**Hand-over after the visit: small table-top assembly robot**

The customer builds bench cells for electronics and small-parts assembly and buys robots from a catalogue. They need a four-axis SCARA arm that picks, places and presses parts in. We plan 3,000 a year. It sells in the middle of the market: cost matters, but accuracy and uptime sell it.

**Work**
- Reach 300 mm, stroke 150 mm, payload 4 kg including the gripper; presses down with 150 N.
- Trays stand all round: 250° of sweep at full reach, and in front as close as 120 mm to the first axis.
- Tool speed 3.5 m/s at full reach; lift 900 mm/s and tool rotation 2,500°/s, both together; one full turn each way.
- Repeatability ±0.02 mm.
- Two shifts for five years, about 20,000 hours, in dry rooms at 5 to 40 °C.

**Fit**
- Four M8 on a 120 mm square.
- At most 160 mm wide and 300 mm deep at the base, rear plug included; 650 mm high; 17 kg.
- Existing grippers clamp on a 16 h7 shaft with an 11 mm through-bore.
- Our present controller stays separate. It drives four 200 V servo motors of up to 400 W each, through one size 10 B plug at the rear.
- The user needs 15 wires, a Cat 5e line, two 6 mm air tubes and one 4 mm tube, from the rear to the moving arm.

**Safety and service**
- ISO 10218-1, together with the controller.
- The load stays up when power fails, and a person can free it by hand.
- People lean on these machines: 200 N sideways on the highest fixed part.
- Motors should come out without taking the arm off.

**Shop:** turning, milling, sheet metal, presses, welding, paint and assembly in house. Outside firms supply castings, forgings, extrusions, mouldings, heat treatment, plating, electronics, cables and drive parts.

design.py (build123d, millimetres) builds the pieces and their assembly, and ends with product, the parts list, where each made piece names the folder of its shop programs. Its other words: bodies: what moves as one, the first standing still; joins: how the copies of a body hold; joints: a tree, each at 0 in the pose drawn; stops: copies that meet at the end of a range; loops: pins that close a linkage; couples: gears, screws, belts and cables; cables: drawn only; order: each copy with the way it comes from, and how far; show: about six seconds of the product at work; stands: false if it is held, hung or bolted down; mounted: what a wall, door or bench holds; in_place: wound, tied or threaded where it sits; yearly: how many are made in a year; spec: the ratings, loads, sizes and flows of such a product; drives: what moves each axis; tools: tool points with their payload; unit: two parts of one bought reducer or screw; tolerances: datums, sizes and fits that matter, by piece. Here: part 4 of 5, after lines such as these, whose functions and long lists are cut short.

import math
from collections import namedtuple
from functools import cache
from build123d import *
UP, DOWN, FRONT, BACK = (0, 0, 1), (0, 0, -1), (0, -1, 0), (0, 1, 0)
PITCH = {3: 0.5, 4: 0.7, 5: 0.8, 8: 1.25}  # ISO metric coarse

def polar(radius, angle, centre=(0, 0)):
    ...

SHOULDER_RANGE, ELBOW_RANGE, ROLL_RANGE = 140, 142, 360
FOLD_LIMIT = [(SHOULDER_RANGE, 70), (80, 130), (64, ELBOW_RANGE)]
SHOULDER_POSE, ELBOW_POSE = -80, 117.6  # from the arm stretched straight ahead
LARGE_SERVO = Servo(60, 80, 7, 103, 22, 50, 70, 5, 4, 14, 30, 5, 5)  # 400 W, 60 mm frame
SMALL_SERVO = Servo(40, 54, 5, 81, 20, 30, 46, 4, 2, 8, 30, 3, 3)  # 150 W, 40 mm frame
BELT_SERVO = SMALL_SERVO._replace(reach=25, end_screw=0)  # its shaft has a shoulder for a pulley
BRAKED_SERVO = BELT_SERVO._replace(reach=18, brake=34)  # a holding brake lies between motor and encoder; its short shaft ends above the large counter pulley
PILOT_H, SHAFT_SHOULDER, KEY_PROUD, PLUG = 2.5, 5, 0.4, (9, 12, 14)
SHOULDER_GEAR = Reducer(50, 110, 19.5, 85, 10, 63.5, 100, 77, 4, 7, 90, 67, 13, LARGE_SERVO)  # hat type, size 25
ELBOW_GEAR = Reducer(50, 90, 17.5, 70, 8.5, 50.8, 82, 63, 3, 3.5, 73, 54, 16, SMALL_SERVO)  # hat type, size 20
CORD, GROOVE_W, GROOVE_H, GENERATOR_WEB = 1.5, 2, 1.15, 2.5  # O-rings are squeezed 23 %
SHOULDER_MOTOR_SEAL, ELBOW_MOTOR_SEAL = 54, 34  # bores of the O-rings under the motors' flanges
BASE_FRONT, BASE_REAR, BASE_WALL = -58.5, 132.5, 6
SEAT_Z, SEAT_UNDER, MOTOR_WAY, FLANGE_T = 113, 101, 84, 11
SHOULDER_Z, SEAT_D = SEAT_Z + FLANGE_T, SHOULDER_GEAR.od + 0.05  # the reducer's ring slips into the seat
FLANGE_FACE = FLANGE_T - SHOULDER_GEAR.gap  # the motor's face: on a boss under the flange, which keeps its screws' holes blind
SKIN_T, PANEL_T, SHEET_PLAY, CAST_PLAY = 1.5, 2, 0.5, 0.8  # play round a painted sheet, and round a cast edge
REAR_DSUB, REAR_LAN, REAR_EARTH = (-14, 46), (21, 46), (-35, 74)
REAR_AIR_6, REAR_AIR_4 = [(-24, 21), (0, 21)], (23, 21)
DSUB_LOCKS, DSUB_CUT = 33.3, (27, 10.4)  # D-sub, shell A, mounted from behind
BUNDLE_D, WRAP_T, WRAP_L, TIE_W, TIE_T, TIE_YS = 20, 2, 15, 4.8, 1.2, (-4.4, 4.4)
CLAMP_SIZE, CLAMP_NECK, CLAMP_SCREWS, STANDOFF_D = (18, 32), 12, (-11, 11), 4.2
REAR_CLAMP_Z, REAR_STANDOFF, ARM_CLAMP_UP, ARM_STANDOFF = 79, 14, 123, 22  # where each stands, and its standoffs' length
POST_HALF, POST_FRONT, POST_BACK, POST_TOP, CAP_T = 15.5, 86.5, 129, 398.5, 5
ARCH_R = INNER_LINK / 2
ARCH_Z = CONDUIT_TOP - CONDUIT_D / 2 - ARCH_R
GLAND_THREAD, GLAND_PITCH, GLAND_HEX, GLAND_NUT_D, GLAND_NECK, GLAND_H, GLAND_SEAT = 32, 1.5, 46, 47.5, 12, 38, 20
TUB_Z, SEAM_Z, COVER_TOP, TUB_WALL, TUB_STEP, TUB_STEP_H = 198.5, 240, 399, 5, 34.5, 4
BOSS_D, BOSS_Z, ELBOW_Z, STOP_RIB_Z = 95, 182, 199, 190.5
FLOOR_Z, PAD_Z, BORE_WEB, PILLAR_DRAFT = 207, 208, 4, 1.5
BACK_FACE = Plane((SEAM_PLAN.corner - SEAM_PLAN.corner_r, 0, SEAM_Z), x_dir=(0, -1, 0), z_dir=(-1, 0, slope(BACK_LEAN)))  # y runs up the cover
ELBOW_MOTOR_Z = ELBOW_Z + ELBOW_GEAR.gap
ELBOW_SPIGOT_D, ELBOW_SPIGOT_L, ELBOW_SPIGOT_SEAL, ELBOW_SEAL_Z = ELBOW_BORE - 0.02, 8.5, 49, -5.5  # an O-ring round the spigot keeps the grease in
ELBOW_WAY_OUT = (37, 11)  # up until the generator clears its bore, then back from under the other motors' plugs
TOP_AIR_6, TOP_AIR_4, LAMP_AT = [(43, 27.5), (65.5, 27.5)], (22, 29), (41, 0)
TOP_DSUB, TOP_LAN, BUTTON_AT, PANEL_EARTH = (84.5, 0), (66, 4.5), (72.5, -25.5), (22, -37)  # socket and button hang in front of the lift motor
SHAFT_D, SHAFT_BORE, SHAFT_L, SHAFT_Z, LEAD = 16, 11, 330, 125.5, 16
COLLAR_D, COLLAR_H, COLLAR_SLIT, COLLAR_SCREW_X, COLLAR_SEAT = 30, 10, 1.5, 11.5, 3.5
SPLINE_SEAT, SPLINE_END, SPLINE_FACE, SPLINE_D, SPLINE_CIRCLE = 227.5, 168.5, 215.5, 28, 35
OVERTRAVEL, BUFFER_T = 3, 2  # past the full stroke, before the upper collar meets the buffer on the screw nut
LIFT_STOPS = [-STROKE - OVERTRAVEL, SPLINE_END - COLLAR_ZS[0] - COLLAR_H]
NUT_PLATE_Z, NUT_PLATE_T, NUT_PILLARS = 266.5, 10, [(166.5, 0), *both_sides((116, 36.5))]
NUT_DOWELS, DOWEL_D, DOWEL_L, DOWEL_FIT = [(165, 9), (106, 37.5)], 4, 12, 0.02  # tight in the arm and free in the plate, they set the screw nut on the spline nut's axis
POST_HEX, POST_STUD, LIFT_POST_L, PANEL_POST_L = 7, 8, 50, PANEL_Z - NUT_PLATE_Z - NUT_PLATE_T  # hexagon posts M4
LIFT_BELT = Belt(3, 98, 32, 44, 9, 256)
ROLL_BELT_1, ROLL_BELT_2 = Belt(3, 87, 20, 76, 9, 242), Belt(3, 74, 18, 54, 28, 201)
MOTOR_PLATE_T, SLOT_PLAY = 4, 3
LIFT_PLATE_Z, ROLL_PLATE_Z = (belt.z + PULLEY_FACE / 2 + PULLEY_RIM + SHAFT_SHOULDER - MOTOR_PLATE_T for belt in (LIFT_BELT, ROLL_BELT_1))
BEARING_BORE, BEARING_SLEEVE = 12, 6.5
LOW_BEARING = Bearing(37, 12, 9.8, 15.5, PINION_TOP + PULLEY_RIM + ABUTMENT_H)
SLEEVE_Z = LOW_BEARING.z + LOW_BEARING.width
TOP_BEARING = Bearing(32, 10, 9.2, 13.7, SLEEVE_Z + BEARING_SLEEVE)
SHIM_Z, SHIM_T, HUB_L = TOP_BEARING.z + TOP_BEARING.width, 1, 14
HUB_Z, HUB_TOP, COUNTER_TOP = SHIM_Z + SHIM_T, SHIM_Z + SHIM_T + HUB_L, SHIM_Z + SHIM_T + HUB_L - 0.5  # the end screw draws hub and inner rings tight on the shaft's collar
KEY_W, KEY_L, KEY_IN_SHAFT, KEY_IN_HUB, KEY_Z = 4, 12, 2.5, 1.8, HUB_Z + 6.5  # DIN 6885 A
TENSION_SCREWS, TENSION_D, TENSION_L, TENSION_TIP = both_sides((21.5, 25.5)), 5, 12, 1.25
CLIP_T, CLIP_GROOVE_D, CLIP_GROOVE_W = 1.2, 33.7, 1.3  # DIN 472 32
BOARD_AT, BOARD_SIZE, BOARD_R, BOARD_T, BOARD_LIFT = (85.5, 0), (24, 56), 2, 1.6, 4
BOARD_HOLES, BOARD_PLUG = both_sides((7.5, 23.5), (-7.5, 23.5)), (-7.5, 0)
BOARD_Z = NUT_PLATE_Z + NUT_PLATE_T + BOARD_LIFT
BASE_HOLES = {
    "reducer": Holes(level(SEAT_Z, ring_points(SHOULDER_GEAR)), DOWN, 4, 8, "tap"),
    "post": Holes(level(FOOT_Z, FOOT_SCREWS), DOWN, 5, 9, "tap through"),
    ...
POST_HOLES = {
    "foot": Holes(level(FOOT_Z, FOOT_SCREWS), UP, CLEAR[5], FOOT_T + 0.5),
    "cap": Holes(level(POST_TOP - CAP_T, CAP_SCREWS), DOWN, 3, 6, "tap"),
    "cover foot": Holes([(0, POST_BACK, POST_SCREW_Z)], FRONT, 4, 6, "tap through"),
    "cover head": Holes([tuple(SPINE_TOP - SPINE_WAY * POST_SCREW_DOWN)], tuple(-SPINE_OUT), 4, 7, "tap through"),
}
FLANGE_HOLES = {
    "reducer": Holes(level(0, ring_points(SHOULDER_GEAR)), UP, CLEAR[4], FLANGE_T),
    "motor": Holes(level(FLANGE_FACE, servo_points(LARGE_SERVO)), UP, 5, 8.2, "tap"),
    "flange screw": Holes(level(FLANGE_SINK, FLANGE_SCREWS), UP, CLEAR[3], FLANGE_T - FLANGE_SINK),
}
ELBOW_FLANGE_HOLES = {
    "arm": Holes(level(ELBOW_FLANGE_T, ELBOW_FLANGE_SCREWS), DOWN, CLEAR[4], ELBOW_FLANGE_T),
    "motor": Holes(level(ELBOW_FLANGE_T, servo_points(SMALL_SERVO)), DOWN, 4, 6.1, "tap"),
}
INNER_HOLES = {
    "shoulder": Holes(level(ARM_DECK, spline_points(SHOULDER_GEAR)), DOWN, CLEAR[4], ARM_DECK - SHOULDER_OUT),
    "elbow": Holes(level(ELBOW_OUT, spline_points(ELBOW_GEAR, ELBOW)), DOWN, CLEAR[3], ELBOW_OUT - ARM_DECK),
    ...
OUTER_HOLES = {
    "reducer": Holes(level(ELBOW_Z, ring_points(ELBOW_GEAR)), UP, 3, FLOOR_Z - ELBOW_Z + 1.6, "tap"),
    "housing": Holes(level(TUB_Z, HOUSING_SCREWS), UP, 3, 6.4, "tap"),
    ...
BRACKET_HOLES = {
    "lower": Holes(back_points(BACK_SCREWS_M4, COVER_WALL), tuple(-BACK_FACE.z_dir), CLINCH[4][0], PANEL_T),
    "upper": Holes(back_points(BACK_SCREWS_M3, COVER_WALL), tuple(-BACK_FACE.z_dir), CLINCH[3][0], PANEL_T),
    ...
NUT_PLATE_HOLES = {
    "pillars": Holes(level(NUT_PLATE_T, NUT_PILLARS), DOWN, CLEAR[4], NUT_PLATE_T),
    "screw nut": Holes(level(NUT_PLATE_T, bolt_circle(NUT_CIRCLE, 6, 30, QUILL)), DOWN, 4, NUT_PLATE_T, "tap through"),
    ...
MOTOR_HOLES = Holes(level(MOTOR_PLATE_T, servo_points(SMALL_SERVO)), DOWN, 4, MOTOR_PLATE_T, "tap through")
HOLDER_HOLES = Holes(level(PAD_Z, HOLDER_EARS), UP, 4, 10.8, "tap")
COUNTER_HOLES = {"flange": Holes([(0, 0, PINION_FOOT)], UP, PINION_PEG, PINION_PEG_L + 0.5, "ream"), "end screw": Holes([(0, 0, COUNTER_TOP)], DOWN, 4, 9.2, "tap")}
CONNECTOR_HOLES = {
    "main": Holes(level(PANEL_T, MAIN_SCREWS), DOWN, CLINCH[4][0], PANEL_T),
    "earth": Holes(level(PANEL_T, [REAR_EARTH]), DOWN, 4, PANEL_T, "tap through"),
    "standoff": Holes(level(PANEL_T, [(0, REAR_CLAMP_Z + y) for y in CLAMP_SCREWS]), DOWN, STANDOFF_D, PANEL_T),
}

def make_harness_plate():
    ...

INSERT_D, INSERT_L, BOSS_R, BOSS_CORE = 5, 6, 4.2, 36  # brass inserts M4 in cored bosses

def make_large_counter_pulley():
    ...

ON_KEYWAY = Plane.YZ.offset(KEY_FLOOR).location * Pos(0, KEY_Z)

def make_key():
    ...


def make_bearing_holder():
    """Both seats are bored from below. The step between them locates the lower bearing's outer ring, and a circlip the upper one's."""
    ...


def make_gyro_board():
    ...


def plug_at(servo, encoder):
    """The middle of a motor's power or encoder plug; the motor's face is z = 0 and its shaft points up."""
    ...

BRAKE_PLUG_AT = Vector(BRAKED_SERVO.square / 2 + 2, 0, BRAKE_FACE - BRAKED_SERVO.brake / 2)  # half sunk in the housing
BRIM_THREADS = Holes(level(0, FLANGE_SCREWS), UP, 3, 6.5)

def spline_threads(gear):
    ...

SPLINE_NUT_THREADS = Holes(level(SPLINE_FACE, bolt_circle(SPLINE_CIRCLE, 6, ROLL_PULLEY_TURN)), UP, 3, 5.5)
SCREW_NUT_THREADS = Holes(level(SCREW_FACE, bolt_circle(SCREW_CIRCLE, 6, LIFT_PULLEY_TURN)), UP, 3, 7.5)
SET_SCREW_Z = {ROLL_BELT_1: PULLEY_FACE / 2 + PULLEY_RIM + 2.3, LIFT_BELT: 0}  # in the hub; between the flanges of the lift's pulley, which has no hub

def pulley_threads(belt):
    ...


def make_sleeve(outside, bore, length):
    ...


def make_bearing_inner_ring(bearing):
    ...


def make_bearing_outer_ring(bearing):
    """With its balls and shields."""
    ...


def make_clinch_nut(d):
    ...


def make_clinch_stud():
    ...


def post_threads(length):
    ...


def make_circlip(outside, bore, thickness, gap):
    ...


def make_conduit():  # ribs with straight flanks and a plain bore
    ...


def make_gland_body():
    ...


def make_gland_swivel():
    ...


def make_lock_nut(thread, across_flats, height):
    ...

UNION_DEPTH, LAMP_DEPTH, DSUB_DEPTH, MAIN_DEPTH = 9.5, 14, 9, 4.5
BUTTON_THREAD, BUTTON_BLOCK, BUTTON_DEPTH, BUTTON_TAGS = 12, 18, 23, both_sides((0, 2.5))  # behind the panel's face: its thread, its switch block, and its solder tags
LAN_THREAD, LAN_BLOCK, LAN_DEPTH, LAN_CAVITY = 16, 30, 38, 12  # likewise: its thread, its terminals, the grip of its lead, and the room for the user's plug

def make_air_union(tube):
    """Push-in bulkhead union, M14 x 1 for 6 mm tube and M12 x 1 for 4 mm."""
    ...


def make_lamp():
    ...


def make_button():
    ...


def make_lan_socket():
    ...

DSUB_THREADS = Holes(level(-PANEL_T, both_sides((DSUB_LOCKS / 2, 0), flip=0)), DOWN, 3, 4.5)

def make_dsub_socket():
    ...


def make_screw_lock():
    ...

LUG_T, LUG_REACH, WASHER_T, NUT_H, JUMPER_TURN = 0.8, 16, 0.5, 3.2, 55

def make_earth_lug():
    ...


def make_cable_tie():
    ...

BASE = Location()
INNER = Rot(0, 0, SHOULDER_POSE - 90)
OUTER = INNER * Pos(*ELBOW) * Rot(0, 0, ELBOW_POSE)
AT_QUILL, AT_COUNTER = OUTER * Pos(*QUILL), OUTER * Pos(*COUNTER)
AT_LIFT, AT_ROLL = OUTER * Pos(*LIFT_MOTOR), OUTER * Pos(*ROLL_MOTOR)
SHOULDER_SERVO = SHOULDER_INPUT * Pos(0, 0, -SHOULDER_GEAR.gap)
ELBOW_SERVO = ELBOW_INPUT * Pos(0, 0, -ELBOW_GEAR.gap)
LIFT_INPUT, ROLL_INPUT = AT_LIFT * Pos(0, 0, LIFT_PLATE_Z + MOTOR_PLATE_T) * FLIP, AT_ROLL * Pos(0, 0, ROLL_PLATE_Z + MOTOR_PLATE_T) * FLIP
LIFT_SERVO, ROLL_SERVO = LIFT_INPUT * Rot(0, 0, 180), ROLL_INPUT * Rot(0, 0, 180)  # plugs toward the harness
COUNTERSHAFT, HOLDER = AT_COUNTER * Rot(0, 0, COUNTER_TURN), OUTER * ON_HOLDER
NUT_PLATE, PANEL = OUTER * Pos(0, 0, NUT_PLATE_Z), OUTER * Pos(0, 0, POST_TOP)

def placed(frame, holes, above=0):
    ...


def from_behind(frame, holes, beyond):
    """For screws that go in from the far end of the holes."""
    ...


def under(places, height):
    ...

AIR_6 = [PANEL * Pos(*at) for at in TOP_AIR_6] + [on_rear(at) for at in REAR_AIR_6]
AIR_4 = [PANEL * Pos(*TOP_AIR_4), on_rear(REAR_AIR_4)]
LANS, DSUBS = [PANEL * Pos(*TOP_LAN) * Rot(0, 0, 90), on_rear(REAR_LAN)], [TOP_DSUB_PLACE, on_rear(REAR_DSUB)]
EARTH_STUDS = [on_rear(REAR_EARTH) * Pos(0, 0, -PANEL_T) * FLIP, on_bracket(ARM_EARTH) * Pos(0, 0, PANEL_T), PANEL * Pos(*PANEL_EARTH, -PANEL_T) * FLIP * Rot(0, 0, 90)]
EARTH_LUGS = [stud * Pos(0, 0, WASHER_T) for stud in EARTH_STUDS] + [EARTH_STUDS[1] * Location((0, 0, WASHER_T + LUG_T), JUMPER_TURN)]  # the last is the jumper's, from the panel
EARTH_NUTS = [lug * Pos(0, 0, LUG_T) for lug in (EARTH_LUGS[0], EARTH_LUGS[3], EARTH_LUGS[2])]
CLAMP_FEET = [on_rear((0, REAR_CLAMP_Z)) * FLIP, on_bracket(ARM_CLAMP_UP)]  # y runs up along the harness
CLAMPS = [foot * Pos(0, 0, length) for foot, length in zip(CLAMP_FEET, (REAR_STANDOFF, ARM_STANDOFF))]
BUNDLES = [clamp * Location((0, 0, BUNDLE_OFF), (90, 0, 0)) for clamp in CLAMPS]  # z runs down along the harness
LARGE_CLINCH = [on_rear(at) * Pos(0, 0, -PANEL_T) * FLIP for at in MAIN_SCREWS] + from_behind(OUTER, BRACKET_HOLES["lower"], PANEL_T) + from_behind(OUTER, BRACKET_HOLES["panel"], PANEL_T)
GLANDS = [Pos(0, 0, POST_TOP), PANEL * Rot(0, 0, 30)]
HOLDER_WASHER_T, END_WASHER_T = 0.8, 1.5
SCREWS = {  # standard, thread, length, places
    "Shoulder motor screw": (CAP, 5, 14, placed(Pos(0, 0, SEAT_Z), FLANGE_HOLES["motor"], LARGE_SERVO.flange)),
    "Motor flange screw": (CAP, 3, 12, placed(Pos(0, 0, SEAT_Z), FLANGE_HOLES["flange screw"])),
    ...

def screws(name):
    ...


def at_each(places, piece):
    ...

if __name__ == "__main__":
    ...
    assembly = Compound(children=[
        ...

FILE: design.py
        COUNTERSHAFT * Pos(0, 0, SLEEVE_Z) * make_sleeve(16, BEARING_BORE + 0.1, BEARING_SLEEVE),  # Bearing sleeve-1
        COUNTERSHAFT * Pos(0, 0, SHIM_Z) * make_sleeve(18, BEARING_BORE + 0.1, SHIM_T),  # Hub shim-1
        COUNTERSHAFT * ON_KEYWAY * make_key(),  # Countershaft key-1
        COUNTERSHAFT * make_large_counter_pulley(),  # Large counter pulley-1
        COUNTERSHAFT * Pos(0, 0, HUB_TOP) * make_sleeve(18, 4.3, END_WASHER_T),  # End washer-1
        HOLDER * make_bearing_holder(),  # Bearing holder-1
        *at_each(placed(HOLDER, HOLDER_HOLES, PAD_Z - TUB_Z), make_sleeve(9, 4.3, HOLDER_WASHER_T)),  # Holder washer
        AT_COUNTER * Pos(0, 0, LOW_BEARING.z) * make_bearing_inner_ring(LOW_BEARING),  # Large bearing inner ring-1
        AT_COUNTER * Pos(0, 0, LOW_BEARING.z) * make_bearing_outer_ring(LOW_BEARING),  # Large bearing outer ring-1
        AT_COUNTER * Pos(0, 0, TOP_BEARING.z) * make_bearing_inner_ring(TOP_BEARING),  # Bearing inner ring-1
        AT_COUNTER * Pos(0, 0, TOP_BEARING.z) * make_bearing_outer_ring(TOP_BEARING),  # Bearing outer ring-1
        HOLDER * Pos(0, 0, TOP_BEARING.z - CLIP_T) * make_circlip(CLIP_GROOVE_D, 27.3, CLIP_T, 6.6),  # Bore circlip-1
        OUTER * Pos(*BOARD_AT, BOARD_Z) * make_gyro_board(),  # Gyro board-1
        *at_each(placed(NUT_PLATE, NUT_PLATE_HOLES["board"]), make_sleeve(6, 3.2, BOARD_LIFT)),  # Board spacer
        INNER * make_conduit(),  # Conduit-1
        *at_each(GLANDS, make_gland_body()),  # Gland
        *at_each(GLANDS, make_gland_swivel()),  # Gland swivel
        *at_each(under([PANEL], 4), make_lock_nut(GLAND_THREAD, 36, 4)),  # Gland nut
        *at_each(AIR_6, make_air_union(6)),  # Large air union
        *at_each(AIR_6, make_lock_nut(14, 17, 3.5)),  # Large union nut
        *at_each(AIR_4, make_air_union(4)),  # Small air union
        *at_each(AIR_4 + under([PANEL * Pos(*BUTTON_AT)], 2.5), make_lock_nut(12, 15, 2.5)),  # Small panel nut
        PANEL * Pos(*LAMP_AT) * make_lamp(),  # Lamp-1
        *at_each(under([PANEL * Pos(*LAMP_AT)], 2.5), make_lock_nut(16, 19, 2.5)),  # Lamp nut
        PANEL * Pos(*BUTTON_AT) * make_button(),  # Brake release button-1
        *at_each(LANS, make_lan_socket()),  # Network socket
        *at_each(under(LANS, 3), make_lock_nut(20, 24, 3)),  # Network socket nut
        *at_each(DSUBS, make_dsub_socket()),  # User socket
        *at_each([place * Pos(side * DSUB_LOCKS / 2, 0) for place in DSUBS for side in (1, -1)], make_screw_lock()),  # Screw lock
        *at_each(LARGE_CLINCH, make_clinch_nut(4)),  # Large clinch nut
        *at_each(from_behind(OUTER, BRACKET_HOLES["upper"], PANEL_T), make_clinch_nut(3)),  # Small clinch nut
        *at_each(under(EARTH_STUDS[1:], 0), make_clinch_stud()),  # Earth stud
        *at_each(EARTH_STUDS, make_sleeve(8, 4.3, WASHER_T)),  # Earth lock washer
        *at_each(EARTH_LUGS, make_earth_lug()),  # Earth lug
        *at_each(EARTH_NUTS, make_lock_nut(4, 7, NUT_H)),  # Earth nut
        *at_each([CLAMP_FEET[0] * Pos(0, y) for y in CLAMP_SCREWS], make_sleeve(STANDOFF_D, 3, REAR_STANDOFF)),  # Short standoff
        *at_each([CLAMP_FEET[1] * Pos(0, y) for y in CLAMP_SCREWS], make_sleeve(STANDOFF_D, 3, ARM_STANDOFF)),  # Long standoff
        *at_each(CLAMPS, make_harness_plate()),  # Harness plate
        *at_each([bundle * Pos(0, 0, -WRAP_L / 2) for bundle in BUNDLES], make_sleeve(BUNDLE_D + 2 * WRAP_T, BUNDLE_D, WRAP_L)),  # Harness wrap
        *at_each([bundle * Pos(0, 0, z) for bundle in BUNDLES for z in TIE_YS], make_cable_tie()),  # Cable tie
        *screws("Shoulder motor screw"),  # Shoulder motor screw
        *screws("Motor flange screw"),  # Motor flange screw
        *screws("Shoulder generator screw"),  # Shoulder generator screw
        *screws("Shoulder ring screw"),  # Shoulder ring screw
        *screws("Shoulder spline screw"),  # Shoulder spline screw
        *screws("Hatch screw"),  # Hatch screw
        *screws("Bottom plate screw"),  # Bottom plate screw
        *screws("Connector plate screw"),  # Connector plate screw
        *screws("Main socket screw"),  # Main socket screw
        *screws("Earth screw"),  # Earth screw
        *screws("Post screw"),  # Post screw
        *screws("Post cap screw"),  # Post cap screw
        *screws("Post cover screw"),  # Post cover screw
        *screws("Top cap screw"),  # Top cap screw
        *screws("Lower cap screw"),  # Lower cap screw
        *screws("Shoulder stop screw"),  # Shoulder stop screw
        *screws("Elbow stop screw"),  # Elbow stop screw
        *screws("Elbow spline screw"),  # Elbow spline screw
        *screws("Elbow ring screw"),  # Elbow ring screw
        *screws("Elbow motor screw"),  # Elbow motor screw
        *screws("Elbow flange screw"),  # Elbow flange screw
        *screws("Elbow generator screw"),  # Elbow generator screw
        *screws("Striker screw"),  # Striker screw
        *screws("Spline ring screw"),  # Spline ring screw
        *screws("Spline pulley screw"),  # Spline pulley screw
        *screws("Screw ring screw"),  # Screw ring screw
        *screws("Screw pulley screw"),  # Screw pulley screw
        *screws("Nut plate screw"),  # Nut plate screw
        *screws("Collar screw"),  # Collar screw
        *screws("Holder screw"),  # Holder screw
        *screws("Tension screw"),  # Tension screw
        *screws("Lift motor screw"),  # Lift motor screw
        *screws("Roll motor screw"),  # Roll motor screw
        *screws("Lift plate screw"),  # Lift plate screw
        *screws("Roll plate screw"),  # Roll plate screw
        *screws("Countershaft screw"),  # Countershaft screw
        *screws("Set screw"),  # Set screw
        *screws("Board screw"),  # Board screw
        *screws("Bracket screw"),  # Bracket screw
        *screws("Cover screw"),  # Cover screw
        *screws("Cover back screw"),  # Cover back screw
        *screws("Cover upper screw"),  # Cover upper screw
        *screws("Housing screw"),  # Housing screw
        *screws("Panel screw"),  # Panel screw
        *screws("Harness plate screw"),  # Harness plate screw
    ])


# ================================================================ harness
def world(frame, *point):
    return list((frame * Pos(*point)).position)


def heading(frame, way):
    return list(Vector(world(frame, *way)) - frame.position)


def laid(corners, radius):
    """Points and directions along straight runs with round bends."""
    corners = [Vector(c) for c in corners]
    ways = [(b - a).normalized() for a, b in zip(corners, corners[1:])]
    points = [(corners[0], ways[0])]
    for corner, before, after in zip(corners[1:], ways, ways[1:]):
        turn = math.radians(before.get_angle(after))
        if turn > 0.01:
            lead, middle = radius * math.tan(turn / 2), corner + (after - before).normalized() * radius * (1 / math.cos(turn / 2) - 1)
            points += [(corner - before * lead, before), (middle, (before + after).normalized()), (corner + after * lead, after)]
    points.append((corners[-1], ways[-1]))
    return [p for p, before in zip(points, [None, *points]) if not before or (p[0] - before[0]).length > 1]


DUCT_Y, MAIN_BACK = BUNDLES[0].position.Y, BASE_REAR + PANEL_T - MAIN_DEPTH
BEND = 3.2  # the radius of a lead's bends, in diameters
PIN_XS, PIN_ZS = (15, 20, 25), (103, 110, 118)  # where the leads leave the main socket
# The harness is clamped untwisted with the arm stretched straight ahead. Its 800 mm between the clamps share the twist of both joints: 282 degrees at most, or 350 a metre.
TWIST = SHOULDER_POSE - ELBOW_POSE

@cache
def harness_line():
    """The middle of the harness, through both clamps: body, place, the way along it, and the way across that its leads' places count from."""
    ends = [[(Vector(world(bundle, 0, 0, side * z)), Vector(heading(bundle, (0, 0, side)))) for z in (-WRAP_L / 2, WRAP_L / 2)] for bundle, side in zip(BUNDLES, (-1, 1))]
    duct = [(Vector(0, DUCT_Y, z), Vector(UP)) for z in range(130, 290, 50)] + laid([(0, DUCT_Y, 290), (0, DUCT_Y, 337), (0, 0, 361), (0, 0, POST_TOP)], 31)[1:]
    arch = [(polar(ARCH_R, a, (ARCH_R, ARCH_Z)), polar(1, a - 90)) for a in range(180, -1, -30)]
    arch = [(Vector(world(INNER, x, 0, z)), Vector(heading(INNER, (u, 0, w)))) for (x, z), (u, w) in arch]
    gland = [(Vector(world(PANEL, 0, 0, -10)), Vector(DOWN))]
    line = [(body, *point) for body, points in (("base", ends[0] + duct), ("conduit", arch), ("outer arm", gland + ends[1])) for point in points]
    runs = [0, *((b[1] - a[1]).length for a, b in zip(line[1:], line[2:-1])), 0]
    across_it, stations = Vector(1, 0, 0), []
    for (_, _, before), (body, place, way), run in zip([line[0], *line], line, [0, *runs]):
        if before.get_angle(way) > 0.01:
            across_it = across_it.rotate(Axis((0, 0, 0), before.cross(way)), before.get_angle(way))
        across_it = across_it.rotate(Axis((0, 0, 0), way), TWIST * run / sum(runs))
        stations.append((body, place, way, across_it))
    return stations


def in_outer_arm(place, *point):
    return Vector(world(OUTER.inverse() * place, *point))


def motor_plug(place, servo, encoder, side=-1):
    """Where a lead leaves its plug: toward the motor's far end, or with side 1 toward its shaft."""
    return in_outer_arm(place, *(plug_at(servo, encoder) + Vector(0, 0, side * PLUG[2] / 2)))


def arm_points(corners, d):
    return [["outer arm", world(OUTER, *p), heading(OUTER, way)] for p, way in laid(corners, BEND * d)]


def cable(d, finish, slot, source, height, *corners):
    """From the connector plate through the rear clamp, up the post, over the conduit, through the arm's clamp and in a slack loop to its place.
    slot: its place in the bundle; source: x, y, z behind the plate; height: where it turns off under the arm's clamp; corners: its way from there."""
    run = [(body, place + across_it * slot[0] + way.cross(across_it) * slot[1], way) for body, place, way, across_it in harness_line()]
    (x, y, z), (sx, sy, sz) = run[0][1], source
    front, low = sy - 13 - 0.6 * (sz - PIN_ZS[0]), z - BEND * d - 2  # the main socket lies above the clamp: its leads hang in a loop, the upper rows outside
    loop = [(sx, front, sz), (1.6 * sx, front, low), (x, y, low)] if sz > z else [(sx, y, sz), (x, y, min(sz + 29, z - 5))]
    if sy < y:  # a deep socket reaches past the clamp: its lead turns back in a loop under it
        front, low = y - 2 * BEND * d - 1, sz - 2 * BEND * d - 1
        loop = [(sx, front, sz), (sx, front, low), (x, y, low)]
    rise = [("base", *point) for point in laid([source, *loop, (x, y, z)], BEND * d)[:-1]]
    end = in_outer_arm(BASE, *run[-1][1])
    fan = arm_points([end, end + BACK_FACE.y_dir * (height - end.Z) / BACK_FACE.y_dir.Z, *corners], d)
    return {"d": d, "finish": finish, "through": [[body, list(p), list(way)] for body, p, way in rise + run] + fan[1:]}


def arm_cable(d, finish, *corners):
    return {"d": d, "finish": finish, "through": arm_points(corners, d)}


def base_cable(d, finish, *corners):
    return {"d": d, "finish": finish, "through": [["base", list(p), list(way)] for p, way in laid(corners, BEND * d)]}


def shoulder_lead(d, finish, encoder):
    x, y, z = world(SHOULDER_SERVO, *(plug_at(LARGE_SERVO, encoder) + Vector(PLUG[0] / 2, 0, 0)))
    return base_cable(d, finish, (3 * x, MAIN_BACK, PIN_ZS[2]), (3 * x, 80, PIN_ZS[2]), (x, 80, z), (x, y, z))


def behind(at, depth):
    return (at[0], BASE_REAR + PANEL_T - depth, at[1])


def pin(column, row):
    """Columns count 1, 2, 3 from the middle to either side."""
    return (math.copysign(PIN_XS[abs(column) - 1], column), MAIN_BACK, PIN_ZS[row])


def below(at, depth):
    return (*at, POST_TOP - depth)


def onto(target, height):
    """The last two corners of a lead that comes to its place from straight above or below."""
    x, y, z = target
    return (x, y, height), (x, y, z)


def outer(d, angle):
    """A place in the bundle's outer layer."""
    return polar((BUNDLE_D - d) / 2, angle)


def lug_end(number, beyond=0):
    return in_outer_arm(EARTH_LUGS[number - 1], 0, LUG_REACH + beyond, 2)


BRAKE_PLUG = in_outer_arm(LIFT_INPUT, *(BRAKE_PLUG_AT - Vector(0, 0, PLUG[2] / 2)))
BUTTON_FEED, BUTTON_OUT = (below((BUTTON_AT[0] + x, BUTTON_AT[1] + y), BUTTON_DEPTH) for x, y in BUTTON_TAGS)
BOARD_SOCKET = (BOARD_AT[0] + BOARD_PLUG[0], BOARD_AT[1] + BOARD_PLUG[1], BOARD_Z + BOARD_T + 1)
POWER, SIGNAL, LOW_VOLT, EARTH = "orange plastic", "green plastic", "black rubber", "yellow plastic"


# ================================================================ product
def copies(name, *numbers):
    return [f"{name}-{k}" for k in numbers or range(1, len(SCREWS[name][3]) + 1)]


def one(*names):
    return [f"{name}-1" for name in names]


def all_screws(*names):
    return [copy for name in names for copy in copies(name)]


def put(names, way=UP, travel=60):
    return {"put": names, "from": list(way), "travel": travel}


def drive_in(name, *numbers):
    """Screws that go in side by side, along their own axis."""
    _, _, length, places = SCREWS[name]
    return put(copies(name, *numbers), heading(places[numbers[0] - 1 if numbers else 0], UP), length + 25)


def looped(name):  # an endless belt is slipped over the flange of its small pulley, from the open end
    return {"put": one(name), "in_place": "wound"}


def thread(male, d, pitch, start, end):
    return {"male": male, "d": d, "pitch": pitch, "from": list(start), "to": list(end)}


def threads(*patterns):
    return [thread(False, h.d, PITCH[h.d], p, Vector(p) + Vector(h.way) * h.depth) for h in patterns if h.kind not in ("blind", "ream") for p in h.at]


def tapped(patterns):
    return threads(*(h for h in patterns if h.kind.startswith("tap")))


def made(folder, material, finish, holes=(), more=()):
    planned = tapped(holes) + list(more)
    return {"folder": folder, "material": material, "finish": finish, **({"threads": planned} if planned else {})}


def bought(name, material, finish, grams, tapping=(), **more):
    return {"bought": name, "material": material, "finish": finish, "grams": grams, **({"threads": list(tapping)} if tapping else {}), **more}


def servo_unit(joint, name, servo, grams):
    end = [thread(False, servo.end_screw, PITCH[servo.end_screw], (0, 0, servo.reach), (0, 0, servo.reach - 11))] if servo.end_screw else []
    return {f"{joint} motor": bought(name, "aluminium", "dark grey paint", grams[0]), f"{joint} encoder": bought(name, "PBT-GF30", "black plastic", grams[1]),
            f"{joint} rotor": bought(name, "steel C45", "bright steel", grams[2], end)}


def reducer_unit(joint, name, gear, motor_seal, grams, brim=()):
    return {f"{joint} flexspline": bought(name, "alloy steel", "bright steel", grams[0], brim), f"{joint} circular spline": bought(name, "bearing steel", "grey steel", grams[1], threads(spline_threads(gear))),
            f"{joint} wave generator": bought(name, "bearing steel", "bright steel", grams[2]),
            **{f"{joint} {where} seal": {"bought": f"ORING {bore}x{CORD}"} for where, bore in (("brim", gear.brim_seal), ("spline", gear.spline_seal), ("motor", motor_seal))}}


def belt_entry(belt):
    return bought(f"timing belt {belt.pitch} mm pitch, GT profile, {belt.width} wide, endless, {belt.teeth * belt.pitch} long, {belt.teeth} teeth, glass cords", "rubber", "black rubber", round(belt.teeth * belt.pitch * belt.width / 450, 1), flexible=True)


def pulley_entry(belt, grams):
    return bought(f"timing pulley {belt.pitch} mm pitch, GT profile, {belt.small} teeth, {belt.width} mm belt, bore 8 H7 with keyway 3, {'with' if SET_SCREW_Z[belt] else 'no'} hub", "aluminium 6061", "aluminium", grams, threads(*pulley_threads(belt)))


def post_entry(length):
    return bought(f"male-female hexagon standoff M4 x {length:g} + {POST_STUD}, {POST_HEX} across flats, steel", "mild steel S235", "zinc steel", round(length / 3),
                  threads(post_threads(length)) + barrel(4, PITCH[4], 0, POST_STUD))


def nut_entry(d, pitch, across_flats, height):
    return bought(f"hex lock nut M{d}x{pitch}, {across_flats} across flats, {height} high", "brass", "nickel", round((0.866 * across_flats**2 - 0.785 * d**2) * height * 0.0085, 1), [thread(False, d, pitch, (0, 0, 0), (0, 0, height))])


def barrel(d, pitch, top, depth):
    return [thread(True, d, pitch, (0, 0, top), (0, 0, -depth))]


def hinge(name, on, moves, frame, z, **more):
    return {"name": name, "type": "hinge", "on": on, "moves": moves, "at": world(frame, 0, 0, z), "axis": list(UP), **more}


WHITE_PAINT, WHITE_PLASTIC, CASTING = "#d3d7d6 paint", "#d3d7d6 plastic", "aluminium A356"
LARGE_MOTOR = "AC servo motor 200 V 400 W, 1.91 N m at 2000 rpm, 4500 rpm at most, 60 mm frame, keyed shaft with oil seal, battery-less absolute encoder"
SMALL_MOTOR = "AC servo motor 200 V 150 W, 0.48 N m, 6000 rpm, 40 mm frame, keyed shaft{}, battery-less absolute encoder"
# Shaft and both nuts are sold as one matched set; the spline nut has a name of its own because it is fitted before the shaft
BALL_SCREW, BALL_SPLINE = "ball screw spline 16 x 16, hollow shaft 330 long, with rotary screw nut", "rotary ball spline nut 16 with its two-row bearing"
LIFT_MOTOR_NAME = SMALL_MOTOR.format(f" {BRAKED_SERVO.reach} long for 150 N radial, spring-applied brake 0.5 N m, 24 V 7 W")
GLAND_NAME, LOW_BEARING_NAME = "swivel conduit gland M32 x 1.5 for size 25", "deep groove ball bearing 6301-2Z, 12 x 37 x 12"
INWARD = heading(EARTH_STUDS[1], UP)  # square to the bracket's back
OUTWARD = [-v for v in INWARD]
BRACKET_EARTHING, PANEL_EARTHING = ["Earth lock washer-2", "Earth lug-2", "Earth lug-4", "Earth nut-2"], ["Earth lock washer-3", "Earth lug-3", "Earth nut-3"]
FOLD_CORNERS = [[side * shoulder - SHOULDER_POSE, side * elbow - ELBOW_POSE] for side in (1, -1) for shoulder, elbow in [(SHOULDER_RANGE, -ELBOW_RANGE), *FOLD_LIMIT]]
HOME = {"shoulder": 0, "elbow": 0, "lift": 0, "roll": 0}
PICK, PLACE = {"shoulder": 45, "elbow": -75, "roll": 90}, {"shoulder": 150, "elbow": -180, "roll": -180}

product = {
    "name": "Four-axis SCARA robot, 300 mm reach, 4 kg",
    "yearly": 3000,
    "pieces": {
        "Base": made("base", CASTING, WHITE_PAINT, BASE_HOLES.values()),
        "Hatch": made("hatch", "PC-ABS", WHITE_PLASTIC),
        "Bottom plate": made("bottom_plate", "steel DC01", "zinc steel"),
        "Connector plate": made("connector_plate", "steel DC01", "zinc steel", CONNECTOR_HOLES.values()),
        "Post": made("post", CASTING, WHITE_PAINT, POST_HOLES.values()),
        "Post cap": made("post_cap", "aluminium 6061-T6", WHITE_PAINT, more=[thread(False, GLAND_THREAD, GLAND_PITCH, (0, 0, CAP_T), (0, 0, 0))]),
        "Post cover": made("post_cover", "PC-ABS", WHITE_PLASTIC),
        "Motor flange": made("motor_flange", "aluminium 6061-T6", "aluminium", FLANGE_HOLES.values()),
        "Inner arm": made("inner_arm", CASTING, WHITE_PAINT, INNER_HOLES.values()),
        "Top cap": made("top_cap", "steel DC01", WHITE_PAINT),
        "Lower cap": made("lower_cap", "steel DC01", WHITE_PAINT),
        "Outer arm": made("outer_arm", CASTING, WHITE_PAINT, OUTER_HOLES.values()),
        "Elbow motor flange": made("elbow_motor_flange", "aluminium 6061-T6", "aluminium", ELBOW_FLANGE_HOLES.values()),
        "Cover": made("cover", "PC-ABS V0", WHITE_PLASTIC),
        "Belt housing": made("belt_housing", "PC-ABS", "#1c1cc0 plastic"),
        "Bracket": made("bracket", "steel DC01", "zinc steel"),
        "User panel": made("user_panel", "steel DC01", WHITE_PAINT),
        "Stop collar": made("stop_collar", "stainless steel 303", "bright steel", more=[thread(False, 3, 0.5, (COLLAR_SCREW_X, -COLLAR_SLIT / 2, COLLAR_H / 2), (COLLAR_SCREW_X, -9, COLLAR_H / 2))]),
        "Nut plate": made("nut_plate", "aluminium 6061-T6", "aluminium", NUT_PLATE_HOLES.values()),
        "Screw nut pulley": made("screw_nut_pulley", "aluminium 7075-T6", "aluminium"),
        "Spline nut pulley": made("spline_nut_pulley", "aluminium 7075-T6", "aluminium"),
        "Lift motor plate": made("lift_motor_plate", "mild steel S235", "zinc steel", [MOTOR_HOLES]),
        "Roll motor plate": made("roll_motor_plate", "mild steel S235", "zinc steel", [MOTOR_HOLES]),
        "Countershaft": made("countershaft", "alloy steel 42CrMo4", "blackened steel", COUNTER_HOLES.values()),
        "Pinion": made("pinion", "aluminium 7075-T6", "aluminium"),
        "Pinion flange": made("pinion_flange", "free-cutting steel 11SMnPb30", "blackened steel"),
        "Large counter pulley": made("large_counter_pulley", "aluminium 7075-T6", "aluminium"),
        "Bearing holder": made("bearing_holder", "aluminium 6061-T6", "aluminium", [HOLDER_HOLES]),
        "Harness plate": made("harness_plate", "steel DC01", "zinc steel"),
        "Gyro board": made("gyro_board", "FR4", "green plastic"),
        **servo_unit("Shoulder", LARGE_MOTOR, LARGE_SERVO, (1060, 90, 330)),
        **servo_unit("Elbow", SMALL_MOTOR.format(" with oil seal"), SMALL_SERVO, (410, 45, 105)),
        **servo_unit("Lift", LIFT_MOTOR_NAME, BRAKED_SERVO, (410, 45, 105)),
        **servo_unit("Roll", SMALL_MOTOR.format(" for 150 N radial"), BELT_SERVO, (410, 45, 105)),
        # Both reducers run in grease, packed at assembly: 20 and 15 g. Their wave generators turn at up to 3910 and 5780 rpm, where grease allows 5600 and 6500.
        # The shoulder's room is three quarters air, so 40 K of warming raises it by 0.15 bar, which the lip seals hold.
        **reducer_unit("Shoulder", "strain wave reducer, high-torque hat unit 25 with crossed roller bearing, 50 to 1, 72 N m mean, 127 repeated, 242 momentary, greased", SHOULDER_GEAR, SHOULDER_MOTOR_SEAL,
                       (660, 460, 200), threads(BRIM_THREADS)),
        **reducer_unit("Elbow", "strain wave reducer, hat unit 20 with crossed roller bearing, 50 to 1, 25 N m, greased", ELBOW_GEAR, ELBOW_MOTOR_SEAL, (400, 290, 120)),
        "Elbow flange seal": {"bought": f"ORING {ELBOW_SPIGOT_SEAL}x{CORD}"},
        "Shaft": bought(BALL_SCREW, "bearing steel", "bright steel", 260),
        "Screw nut": bought(BALL_SCREW, "bearing steel", "grey steel", 230, threads(SCREW_NUT_THREADS)),
        "Screw nut ring": bought(BALL_SCREW, "bearing steel", "bright steel", 150),
        "Spline nut": bought(BALL_SPLINE, "bearing steel", "grey steel", 305, threads(SPLINE_NUT_THREADS)),
        "Spline nut ring": bought(BALL_SPLINE, "bearing steel", "bright steel", 140),
        "Lift belt": belt_entry(LIFT_BELT), "Upper roll belt": belt_entry(ROLL_BELT_1), "Lower roll belt": belt_entry(ROLL_BELT_2),
        "Lift motor pulley": pulley_entry(LIFT_BELT, 21), "Roll motor pulley": pulley_entry(ROLL_BELT_1, 10),
        "Brake": bought(LIFT_MOTOR_NAME, "mild steel S235", "dark grey paint", 215), "Brake disc": bought(LIFT_MOTOR_NAME, "steel hub with linings", "black linings", 13),
        "Stroke buffer": bought(f"buffer washer 17 x 30 x {BUFFER_T}, polyurethane 90 Shore A, self-adhesive", "TPU", "black rubber", 1.2),
        "Nut plate dowel": bought(f"hardened dowel pin {DOWEL_D} m6 x {DOWEL_L}, steel, ISO 8734", "bearing steel", "bright steel", 1.2),
        "Lift plate post": post_entry(LIFT_POST_L), "Panel post": post_entry(PANEL_POST_L),
        "Hub shim": bought(f"shim ring 12 x 18 x {SHIM_T}, steel, DIN 988", "mild steel S235", "bright steel", 1.1),
        "Bearing sleeve": bought(f"distance sleeve 12.1 x 16 x {BEARING_SLEEVE}, steel", "mild steel S235", "bright steel", 4.4), "End washer": bought("flat washer 4.3 x 18 x 1.5, steel", "mild steel S235", "zinc steel", 2.8),
        "Countershaft key": bought(f"parallel key DIN6885 A {KEY_W} x {KEY_W} x {KEY_L}, steel C45", "steel C45", "bright steel", 1.4), "Holder washer": {"bought": "ISO7089 M4"},
        "Board spacer": bought("round spacer M3 x 4, bore 3.2, outside 6, nylon", "PA6", "white plastic", 0.1),
        "Bearing inner ring": {"bought": "BEARING 6201"}, "Bearing outer ring": {"bought": "BEARING 6201"},
        "Large bearing inner ring": bought(LOW_BEARING_NAME, "bearing steel", "bright steel", 15), "Large bearing outer ring": bought(LOW_BEARING_NAME, "bearing steel", "bright steel", 45),
        "Bore circlip": bought("bore circlip DIN 472 32 x 1.2, groove 33.7 x 1.3", "spring steel", "blackened steel", 2.3, flexible=True),
        "Insert": {"bought": f"INSERT M4x{INSERT_L}"}, "Large clinch nut": {"bought": "CLINCH M4"}, "Small clinch nut": {"bought": "CLINCH M3"}, "Earth stud": {"bought": "STUD M4x10"},
        "Short standoff": {"bought": f"STANDOFF M3x{REAR_STANDOFF}"}, "Long standoff": {"bought": f"STANDOFF M3x{ARM_STANDOFF}"},
        "Harness wrap": bought(f"silicone tape, {WRAP_L} wide, wound {WRAP_T} thick", "silicone", "black rubber", 2.4),
        "Conduit": bought("corrugated conduit, size 25, 360 long", "PA6", "black plastic", 55),
        "Gland": bought(GLAND_NAME, "PA6", "black plastic", 22, barrel(GLAND_THREAD, GLAND_PITCH, 0, 10)), "Gland swivel": bought(GLAND_NAME, "PA6", "black plastic", 26),
        "Gland nut": nut_entry(GLAND_THREAD, GLAND_PITCH, 36, 4), "Large union nut": nut_entry(14, 1, 17, 3.5), "Small panel nut": nut_entry(12, 1, 15, 2.5),
        "Lamp nut": nut_entry(16, 1, 19, 2.5), "Network socket nut": nut_entry(20, 1.5, 24, 3),
        "Large air union": bought("push-in bulkhead union M14x1, 6 mm tube, 10 bar", "brass", "nickel", 20, barrel(14, 1, 13, PANEL_T)),
        "Small air union": bought("push-in bulkhead union M12x1, 4 mm tube, 10 bar", "brass", "nickel", 14, barrel(12, 1, 12, PANEL_T)),
        "Lamp": bought("dome indicator lamp 16 mm, LED, 24 V DC 0.5 W, orange", "PC", "#d4531e plastic", 9, barrel(16, 1, 0, LAMP_DEPTH)),
        "Brake release button": bought("momentary push button M12 x 1, normally open, 24 V 2 A, solder tags", "stainless steel 304", "bright steel", 8, barrel(12, 1, 0, BUTTON_THREAD)),
        "Network socket": bought(f"RJ45 panel socket Cat 5e, M20 x 1.5, insulation displacement terminals and cable grip, {LAN_DEPTH} deep", "PA6", "black plastic", 14, barrel(20, 1.5, 0, LAN_THREAD)),
        "User socket": bought("D-sub socket, 15 poles, with M3 threaded bushes", "steel", "nickel", 10, threads(DSUB_THREADS)),
        "Screw lock": bought("D-sub screw lock M3, 4.8 across flats", "brass", "nickel", 0.8, barrel(3, 0.5, 0, 6)),
        "Earth lock washer": bought("serrated lock washer DIN 6798 A 4.3", "spring steel", "zinc steel", 0.14), "Earth nut": {"bought": "ISO4032 M4"},
        "Earth lug": bought("crimp ring lug for M4, 1.5 mm2, tinned, bare", "copper", "tin", 1), "Cable tie": bought("cable tie 4.8 x 200, nylon, 220 N", "PA6", "white plastic", 0.8, flexible=True),
        "Main socket": bought("rectangular bulkhead connector, size 10 B, 16 power poles 16 A 400 V and 36 signal poles", "aluminium A380", "#565c62 paint", 170),
        "Main plug": bought("rectangular connector hood, size 10 B, with insert, locking lever and gland", "aluminium A380", "#484e54 paint", 260),
        **{name: {"bought": f"{standard} M{d}x{length}", "finish": "zinc steel"} for name, (standard, d, length, _) in SCREWS.items() if standard != "ISO4027"},
        "Tension screw": bought(f"set screw with cone point ISO 4027 M{TENSION_D} x {TENSION_L}, socket 2.5", "alloy steel", "blackened steel", 1.3, barrel(TENSION_D, PITCH[TENSION_D], 0, TENSION_L - 2)),
    },
    "bodies": {
        "base": one("Base"),
        "shoulder rotor": one("Shoulder rotor", "Shoulder wave generator", "Shoulder generator screw"),
        "inner arm": one("Inner arm", "Top cap", "Lower cap", "Shoulder circular spline", "Shoulder spline seal", "Elbow circular spline", "Elbow spline seal")
        + all_screws("Shoulder spline screw", "Elbow spline screw", "Top cap screw", "Lower cap screw", "Shoulder stop screw", "Elbow stop screw"),
        "outer arm": one("Outer arm", "Cover", "Belt housing", "Bracket", "User panel", "Elbow flexspline", "Elbow brim seal", "Elbow motor seal", "Elbow motor", "Elbow encoder", "Screw nut ring", "Spline nut ring", "Nut plate",
                         "Lift motor plate", "Lift motor", "Lift encoder", "Lift belt", "Brake", "Roll motor plate", "Roll motor", "Roll encoder", "Upper roll belt", "Lower roll belt", "Bearing holder", "Lift plate post",
                         "Gyro board", "Gland nut", "Small air union", "Lamp", "Lamp nut", "Brake release button", "Network socket", "Network socket nut", "User socket",
                         "Elbow motor flange", "Elbow flange seal", "Bearing outer ring", "Large bearing outer ring", "Bore circlip")
        + copies("Large clinch nut", 5, 6, 7) + copies("Small clinch nut", 1, 2) + copies("Earth stud", 1, 2) + BRACKET_EARTHING + PANEL_EARTHING + copies("Panel post", 1, 2) + copies("Nut plate dowel", 1, 2)
        + copies("Insert", 1, 2, 3, 4) + copies("Board spacer", 1, 2, 3, 4) + copies("Holder washer", 1, 2, 3, 4) + copies("Gland", 2)
        + copies("Long standoff", 1, 2) + copies("Harness plate", 2) + copies("Harness plate screw", 3, 4) + copies("Harness wrap", 2) + copies("Cable tie", 3, 4)
        + copies("Large air union", 1, 2) + copies("Large union nut", 1, 2) + copies("Small panel nut", 1, 3) + copies("Screw lock", 1, 2)
        + all_screws("Elbow ring screw", "Elbow motor screw", "Striker screw", "Spline ring screw", "Screw ring screw", "Nut plate screw", "Holder screw", "Lift motor screw", "Roll motor screw", "Lift plate screw",
                     "Roll plate screw", "Board screw", "Bracket screw", "Cover screw", "Cover back screw", "Cover upper screw", "Housing screw", "Panel screw", "Elbow flange screw", "Tension screw"),
        "elbow rotor": one("Elbow rotor", "Elbow wave generator", "Elbow generator screw"),
        "spline nut": one("Spline nut", "Spline nut pulley") + copies("Spline pulley screw"),
        "shaft": one("Shaft") + copies("Stop collar", 1, 2) + copies("Collar screw"),
        "screw nut": one("Screw nut", "Screw nut pulley", "Stroke buffer") + copies("Screw pulley screw"),
        "lift rotor": one("Lift rotor", "Lift motor pulley", "Brake disc") + copies("Set screw", 1, 2),
        "roll rotor": one("Roll rotor", "Roll motor pulley") + copies("Set screw", 3, 4),
        "countershaft": one("Countershaft", "Pinion", "Pinion flange", "Bearing sleeve", "Hub shim", "Countershaft key", "Large counter pulley", "End washer", "Countershaft screw",
                            "Bearing inner ring", "Large bearing inner ring"),
        "conduit": one("Conduit") + copies("Gland swivel", 1, 2),
    },
    "joins": [
        *[[insert, "Cover-1", "press"] for insert in copies("Insert", 1, 2, 3, 4)],  # knurled, and melted in hot
        *[[nut, "Connector plate-1", "press"] for nut in copies("Large clinch nut", 1, 2, 3, 4) + copies("Short standoff", 1, 2)],
        *[[part, "Bracket-1", "press"] for part in copies("Large clinch nut", 5, 6, 7) + copies("Small clinch nut", 1, 2) + copies("Long standoff", 1, 2) + one("Earth stud")],
        ["Earth stud-2", "User panel-1", "press"],
        *[[f"Cable tie-{k}", f"{part}-{(k + 1) // 2}", "tie"] for k in (1, 2, 3, 4) for part in ("Harness plate", "Harness wrap")],
        *[[dowel, "Outer arm-1", "press"] for dowel in copies("Nut plate dowel", 1, 2)],
        ["Stroke buffer-1", "Screw nut-1", "glue"],
        *[[part, "Countershaft-1", "press"] for part in one("Pinion", "Pinion flange", "Bearing inner ring", "Large bearing inner ring")],
        *[[collar, "Shaft-1", "clamp"] for collar in copies("Stop collar", 1, 2)],
        *[["Conduit-1", swivel, "snap"] for swivel in copies("Gland swivel", 1, 2)],
        ["Bore circlip-1", "Bearing holder-1", "snap"],
        ["Main plug-1", "Main socket-1", "snap"],  # pushed on, then locked by swinging its lever over the socket's pins
    ],
    "joints": [
        # Each hinge's range is the controller's. Shoulder and elbow move together only inside their combined limit, which keeps the outer arm off the post,
        # and the shaft, at any height, off the base and the main plug. So the shoulder runs from end to end with the elbow opened
        hinge("shoulder", "base", "inner arm", BASE, SHOULDER_Z + 10, range=[-SHOULDER_RANGE - SHOULDER_POSE, SHOULDER_RANGE - SHOULDER_POSE], after={"elbow": -ELBOW_POSE}),
        hinge("elbow", "inner arm", "outer arm", OUTER, ELBOW_Z - 9, range=[-ELBOW_RANGE - ELBOW_POSE, ELBOW_RANGE - ELBOW_POSE],
              combined_limit={"joints": ["shoulder", "elbow"], "inside": FOLD_CORNERS,
                              "rule": "the controller refuses any target, path or jog whose pair of joint values leaves this polygon, whatever the lift and roll; it narrows both ranges"}),
        hinge("roll", "outer arm", "spline nut", AT_QUILL, SPLINE_SEAT, range=[-ROLL_RANGE, ROLL_RANGE]),
        # The lift's range is that between its hard stops. The controller works from 0 to -150, which is 3.5 and 3 clear of them
        {"name": "lift", "type": "slide", "on": "spline nut", "moves": "shaft", "at": world(AT_QUILL, 0, 0, SPLINE_FACE), "axis": list(UP), "range": LIFT_STOPS},
        hinge("shoulder rotor", "base", "shoulder rotor", BASE, SEAT_Z + FLANGE_FACE),
        hinge("elbow rotor", "outer arm", "elbow rotor", OUTER, ELBOW_MOTOR_Z),
        hinge("screw nut", "outer arm", "screw nut", AT_QUILL, NUT_PLATE_Z),
        hinge("lift rotor", "outer arm", "lift rotor", AT_LIFT, LIFT_PLATE_Z + MOTOR_PLATE_T),
        hinge("countershaft", "outer arm", "countershaft", AT_COUNTER, SLEEVE_Z),
        hinge("roll rotor", "outer arm", "roll rotor", AT_ROLL, ROLL_PLATE_Z + MOTOR_PLATE_T),
        hinge("conduit", "base", "conduit", BASE, POST_TOP + GLAND_NECK),
    ],
    "stops": [{"joint": "lift", "at": at, "between": pair} for at, pair in zip(LIFT_STOPS, (["Stop collar-2", "Stroke buffer-1"], ["Stop collar-1", "Spline nut-1"]))],
    "loops": [{"between": ["conduit", "outer arm"], "at": world(PANEL, 0, 0, GLAND_NECK), "axis": list(UP)}],
    "couples": [
        {"follows": "shoulder rotor", "drive": "shoulder", "ratio": SHOULDER_GEAR.ratio + 1, "between": one("Shoulder wave generator", "Shoulder circular spline"), "unit": True},
        {"follows": "elbow rotor", "drive": "elbow", "ratio": -ELBOW_GEAR.ratio - 1, "between": one("Elbow wave generator", "Elbow flexspline"), "unit": True},
        {"follows": "screw nut", "drive": "lift", "ratio": -360 / LEAD, "between": one("Screw nut", "Shaft"), "unit": True},
        {"follows": "lift rotor", "drive": "screw nut", "between": one("Lift motor pulley", "Screw nut pulley"), "belt": "Lift belt-1"},
        {"follows": "countershaft", "drive": "roll", "between": one("Pinion", "Spline nut pulley"), "belt": "Lower roll belt-1"},
        {"follows": "roll rotor", "drive": "countershaft", "between": one("Roll motor pulley", "Large counter pulley"), "belt": "Upper roll belt-1"},
    ],
    "drives": [
        # Through 51 to 1 at 70 %, the shoulder's motor gives 68 N m, and 204 for moments. The controller accelerates with 127 at most; the peak is that of an emergency stop
        {"joint": "shoulder", "by": one("Shoulder motor", "Shoulder rotor"), "rated": 63, "peak": 137, "speed": 460},
        {"joint": "elbow", "by": one("Elbow motor", "Elbow rotor"), "rated": 18, "peak": 54, "speed": 680},
        {"joint": "lift", "by": one("Lift motor", "Lift rotor"), "rated": 230, "peak": 690, "speed": 1100, "brake": True, "with": "roll"},
        {"joint": "roll", "by": one("Roll motor", "Roll rotor"), "rated": 4.9, "peak": 14, "speed": 3000},
    ],
    "tools": [{"on": "Shaft-1", "at": world(AT_QUILL, 0, 0, SHAFT_Z), "payload_kg": 4}],

    # Supply, all from the controller (200 to 240 V, 1.2 kVA) through the main socket. Its two-channel stop circuit cuts the four amplifiers and the brake output, but not the standing 24 V.
    # The mains breaker, each motor's overload trip and the fuses of the 5 and 24 V rails are in the controller too.
    #   Amplifier 1, 200 V, 2.8 A, 8.5 A peak: shoulder motor, orange 4 x 0.75 mm2
    #   Amplifiers 2, 3, 4, 200 V, 1.3 A, 4 A peak each: elbow, lift and roll motors, orange 4 x 0.5 mm2 (cores 1.3 across, sheath 0.4)
    #   5 V, 0.6 A, and four serial inputs: the four encoders, green, two shielded pairs of 0.08 mm2 each (cores 0.6 across)
    #   24 V, 0.5 A, switched: brake coil 0.3 A from the brake output, through a blocking diode; lamp 0.02 A from the motor power output; black, two cores each
    #   24 V, 0.5 A, standing, with its own fuse: through the release button straight to the coil's plus, and back by the coil's 0 V. So the button frees the shaft in an emergency stop too
    #   5 V, 0.05 A, and RS-485: gyro board, black, two pairs
    #   Earth, yellow, 1.5 mm2: from the main socket to the earth screw in the base and to the stud on the outer arm's bracket, and from there to the user panel's stud; also the fourth core to each motor's case
    #   The user's lines run from the connector plate to the user panel: 15 wires, Cat 5e, two 6 mm tubes and a 4 mm tube at 0.59 MPa
    # All that passes the conduit is robot cable for 360 degrees of twist a metre, with thin-wall ETFE cores. It fills 42 % of the bore, and lies greased in a bundle of 20.
    "cables": [
        shoulder_lead(5, POWER, False), shoulder_lead(3, SIGNAL, True),
        base_cable(2.5, EARTH, pin(-3, 2), (-PIN_XS[2], 102, PIN_ZS[2]), (REAR_EARTH[0], 102, 98), *(world(EARTH_LUGS[0], 0, LUG_REACH + beyond, 2) for beyond in (8, 0))),
        cable(2.5, EARTH, (2.9, 3.2), pin(1, 0), 340, lug_end(2, 10), lug_end(2)),
        arm_cable(2.5, EARTH, lug_end(3), lug_end(3, 8), (lug_end(3, 8).X, PANEL_EARTH[1], 345), lug_end(4, 14), lug_end(4)),
        cable(4, POWER, outer(4, 100), pin(-3, 1), 319, *onto(motor_plug(ELBOW_SERVO, SMALL_SERVO, False), 301)),
        cable(3, SIGNAL, (0.7, -1.9), pin(2, 1), 321, *onto(motor_plug(ELBOW_SERVO, SMALL_SERVO, True), 305)),
        cable(4, POWER, outer(4, 150), pin(-3, 0), 339, *onto(motor_plug(LIFT_SERVO, BRAKED_SERVO, False), 339)),
        cable(3, SIGNAL, outer(3, 125), pin(-2, 0), 331, *onto(motor_plug(LIFT_SERVO, BRAKED_SERVO, True, 1), 331)),
        cable(4, POWER, outer(4, 50), pin(3, 0), 338, *onto(motor_plug(ROLL_SERVO, BELT_SERVO, False), 337)),
        cable(3, SIGNAL, outer(3, 75), pin(2, 0), 304, *onto(motor_plug(ROLL_SERVO, BELT_SERVO, True, 1), 304)),
        cable(2.5, LOW_VOLT, (0.6, 1.4), pin(-1, 1), 338, (20, -2.5, 338), (71, -2.5, 338), (71, -2.5, 361), *onto(BRAKE_PLUG + Vector(0, 3, 0), 361)),
        cable(2.5, LOW_VOLT, (3.9, -2.1), pin(1, 1), 333, (20, -2, 333), (77, -2, 333), *onto(BUTTON_FEED, 364)),
        arm_cable(2.5, LOW_VOLT, BUTTON_OUT, (*BUTTON_OUT[:2], 370), *onto(BRAKE_PLUG + Vector(0, -3, 0), 358)),
        cable(2.5, LOW_VOLT, (-0.2, 4.3), pin(-1, 0), 343, *onto(below(LAMP_AT, LAMP_DEPTH), 343)),
        cable(3, LOW_VOLT, (-2.5, -0.9), pin(-2, 1), 305, (20, 2, 305), *onto(BOARD_SOCKET, 305)),
        cable(5.5, "grey plastic", outer(5.5, -173), behind(REAR_DSUB, DSUB_DEPTH), 314, (18, -0.5, 314), *onto(below(TOP_DSUB, DSUB_DEPTH), 314)),
        cable(5, "blue plastic", outer(5, 0), behind(REAR_LAN, LAN_DEPTH), 312, (25, 5.5, 312), *onto(below(TOP_LAN, LAN_DEPTH), 326)),
        cable(6, "blue plastic", outer(6, -125), behind(REAR_AIR_6[0], UNION_DEPTH), 325, *onto(below(TOP_AIR_6[1], UNION_DEPTH), 351)),
        cable(6, "white plastic", outer(6, -74), behind(REAR_AIR_6[1], UNION_DEPTH), 321, *onto(below(TOP_AIR_6[0], UNION_DEPTH), 346)),
        cable(4, "blue plastic", outer(4, -34), behind(REAR_AIR_4, UNION_DEPTH), 334, *onto(below(TOP_AIR_4, UNION_DEPTH), 344)),
    ],
    "order": [
        put(one("Base")),
        {"group": "shoulder drive", "steps": [
            put(one("Motor flange")), put(one("Shoulder motor seal"), DOWN), put(one("Shoulder motor", "Shoulder encoder", "Shoulder rotor"), DOWN), drive_in("Shoulder motor screw"), put(one("Shoulder brim seal")),
            put(one("Shoulder flexspline", "Shoulder circular spline", "Shoulder wave generator")), drive_in("Motor flange screw"), drive_in("Shoulder generator screw")]},
        put(["@shoulder drive"], UP, 140), drive_in("Shoulder ring screw"), put(one("Shoulder spline seal")),
        {"group": "arms", "steps": [
            put(one("Outer arm")), put(one("Elbow brim seal"), DOWN), put(one("Elbow flexspline", "Elbow circular spline"), DOWN), drive_in("Elbow ring screw"), drive_in("Striker screw"),
            put(copies("Nut plate dowel", 1, 2)), put(one("Lift plate post")), put(one("Spline nut", "Spline nut ring"), UP, 120), drive_in("Spline ring screw"),
            {"group": "countershaft unit", "steps": [
                put(one("Bearing holder")), put(one("Bore circlip")),
                {"group": "pinion", "steps": [
                    put(one("Countershaft")), put(one("Pinion"), DOWN), put(one("Pinion flange"), DOWN), put(one("Large bearing inner ring", "Large bearing outer ring")), put(one("Bearing sleeve"))]},
                put(["@pinion"], DOWN), put(one("Bearing inner ring", "Bearing outer ring")), put(one("Hub shim")), put(one("Countershaft key"), heading(COUNTERSHAFT, (1, 0, 0)), 30),
                put(one("Large counter pulley")), put(one("End washer")), drive_in("Countershaft screw")]},
            # Each belt goes on its small pulley first, with the slots at their slack end. The large pulley has no flange, and slides into the loop; then the belt is tensioned and the screws are tightened.
            put(["@countershaft unit"], UP, 100), looped("Lower roll belt"), put(one("Spline nut pulley"), DOWN), drive_in("Spline pulley screw"),
            put(copies("Holder washer", 1, 2, 3, 4), DOWN, 30), drive_in("Holder screw"), drive_in("Tension screw"),
            {"group": "roll motor unit", "steps": [
                put(one("Roll motor plate")), put(one("Roll motor", "Roll encoder", "Roll rotor")), drive_in("Roll motor screw"), put(one("Roll motor pulley"), DOWN), drive_in("Set screw", 3), drive_in("Set screw", 4),
                looped("Upper roll belt")]},
            put(["@roll motor unit"], UP, 90), drive_in("Roll plate screw"),
            {"group": "lift motor unit", "steps": [
                put(one("Lift motor plate")), put(one("Lift motor", "Lift encoder", "Lift rotor", "Brake", "Brake disc")), drive_in("Lift motor screw"), put(one("Lift motor pulley"), DOWN),
                drive_in("Set screw", 1), drive_in("Set screw", 2), looped("Lift belt")]},
            put(["@lift motor unit"], UP, 160),
            {"group": "quill", "steps": [
                put(one("Shaft", "Screw nut", "Screw nut ring")), put(one("Nut plate"), DOWN, 170), drive_in("Screw ring screw"), put(one("Screw nut pulley"), DOWN, 150), drive_in("Screw pulley screw"),
                put(one("Stroke buffer"), UP, 180)]},
            put(["@quill"], UP, 160), drive_in("Nut plate screw"), drive_in("Lift plate screw"),
            put(copies("Board spacer", 1, 2, 3, 4)), put(one("Gyro board")), drive_in("Board screw"), put(copies("Panel post", 1, 2)),
            {"group": "elbow motor unit", "steps": [
                put(one("Elbow motor flange")), put(one("Elbow flange seal"), DOWN, 15), put(one("Elbow motor seal")), put(one("Elbow motor", "Elbow encoder", "Elbow rotor")), drive_in("Elbow motor screw"),
                put(one("Elbow wave generator"), DOWN), drive_in("Elbow generator screw")]},
            {"put": ["@elbow motor unit"], "path": [[0, 0, ELBOW_WAY_OUT[0]], heading(OUTER, (-ELBOW_WAY_OUT[1], 0, 0)), [0, 0, 200]]}, drive_in("Elbow flange screw"),
            {"group": "bracket", "steps": [
                put(one("Bracket")), put(["Large clinch nut-5", *copies("Small clinch nut", 1, 2)], INWARD, 15), put(copies("Large clinch nut", 6, 7), DOWN, 15),
                put(one("Earth stud") + copies("Long standoff", 1, 2), OUTWARD, 30), put(["Harness plate-2"], INWARD, 15), drive_in("Harness plate screw", 3, 4)]},
            put(["@bracket"], heading(OUTER, (-1, 0, 0))), drive_in("Bracket screw"),
            # The nuts of lamp and network socket stand close: each is held, and its round body is screwed into it from above.
            {"group": "panel", "steps": [
                put(one("User panel")), put(["Earth stud-2"], UP, 20), *(put([part], DOWN, 15) for part in PANEL_EARTHING),
                put(["Gland-2", "Gland swivel-2"]), put(one("Gland nut"), DOWN), put(copies("Large air union", 1, 2) + one("Small air union"), DOWN),
                put(copies("Large union nut", 1, 2) + one("Small panel nut")), put(one("Lamp", "Brake release button", "Network socket")),
                put(one("Lamp nut", "Network socket nut") + ["Small panel nut-3"], DOWN), put(one("User socket"), DOWN), put(copies("Screw lock", 1, 2))]},
            # The harness comes with the panel. It is plugged in and tied down while the arm is open on all sides; its free end is later drawn through cover, conduit and post, and its contacts are clipped into the main socket last.
            put(["@panel"]), drive_in("Panel screw"), *(put([part], INWARD, 15) for part in BRACKET_EARTHING),
            {"put": ["Harness wrap-2"], "in_place": "wound"}, {"put": copies("Cable tie", 3, 4), "in_place": "tied"},
            {"group": "cover", "steps": [put(one("Cover")), put(copies("Insert", 1, 2, 3, 4), DOWN, 20)]},
            put(["@cover"], UP, 230), drive_in("Cover screw"), drive_in("Cover back screw"), drive_in("Cover upper screw"),
            put(one("Belt housing"), DOWN, 90), drive_in("Housing screw"),
            put(["Stop collar-1"], DOWN), drive_in("Collar screw", 1), put(["Stop collar-2"]), drive_in("Collar screw", 2), put(one("Elbow spline seal"), DOWN, 10)]},
        {"group": "inner arm", "steps": [put(one("Inner arm")), drive_in("Shoulder stop screw"), drive_in("Elbow stop screw")]},
        put(["@inner arm"]), drive_in("Shoulder spline screw"), put(one("Top cap")), drive_in("Top cap screw"),
        put(["@arms"]), drive_in("Elbow spline screw"), put(one("Lower cap"), DOWN, 15), drive_in("Lower cap screw"),
        put(one("Post")), drive_in("Post screw"), put(one("Post cap")), drive_in("Post cap screw"), put(one("Gland", "Gland swivel")), put(one("Conduit")),
        put(one("Post cover"), BACK), drive_in("Post cover screw", 1), drive_in("Post cover screw", 2),
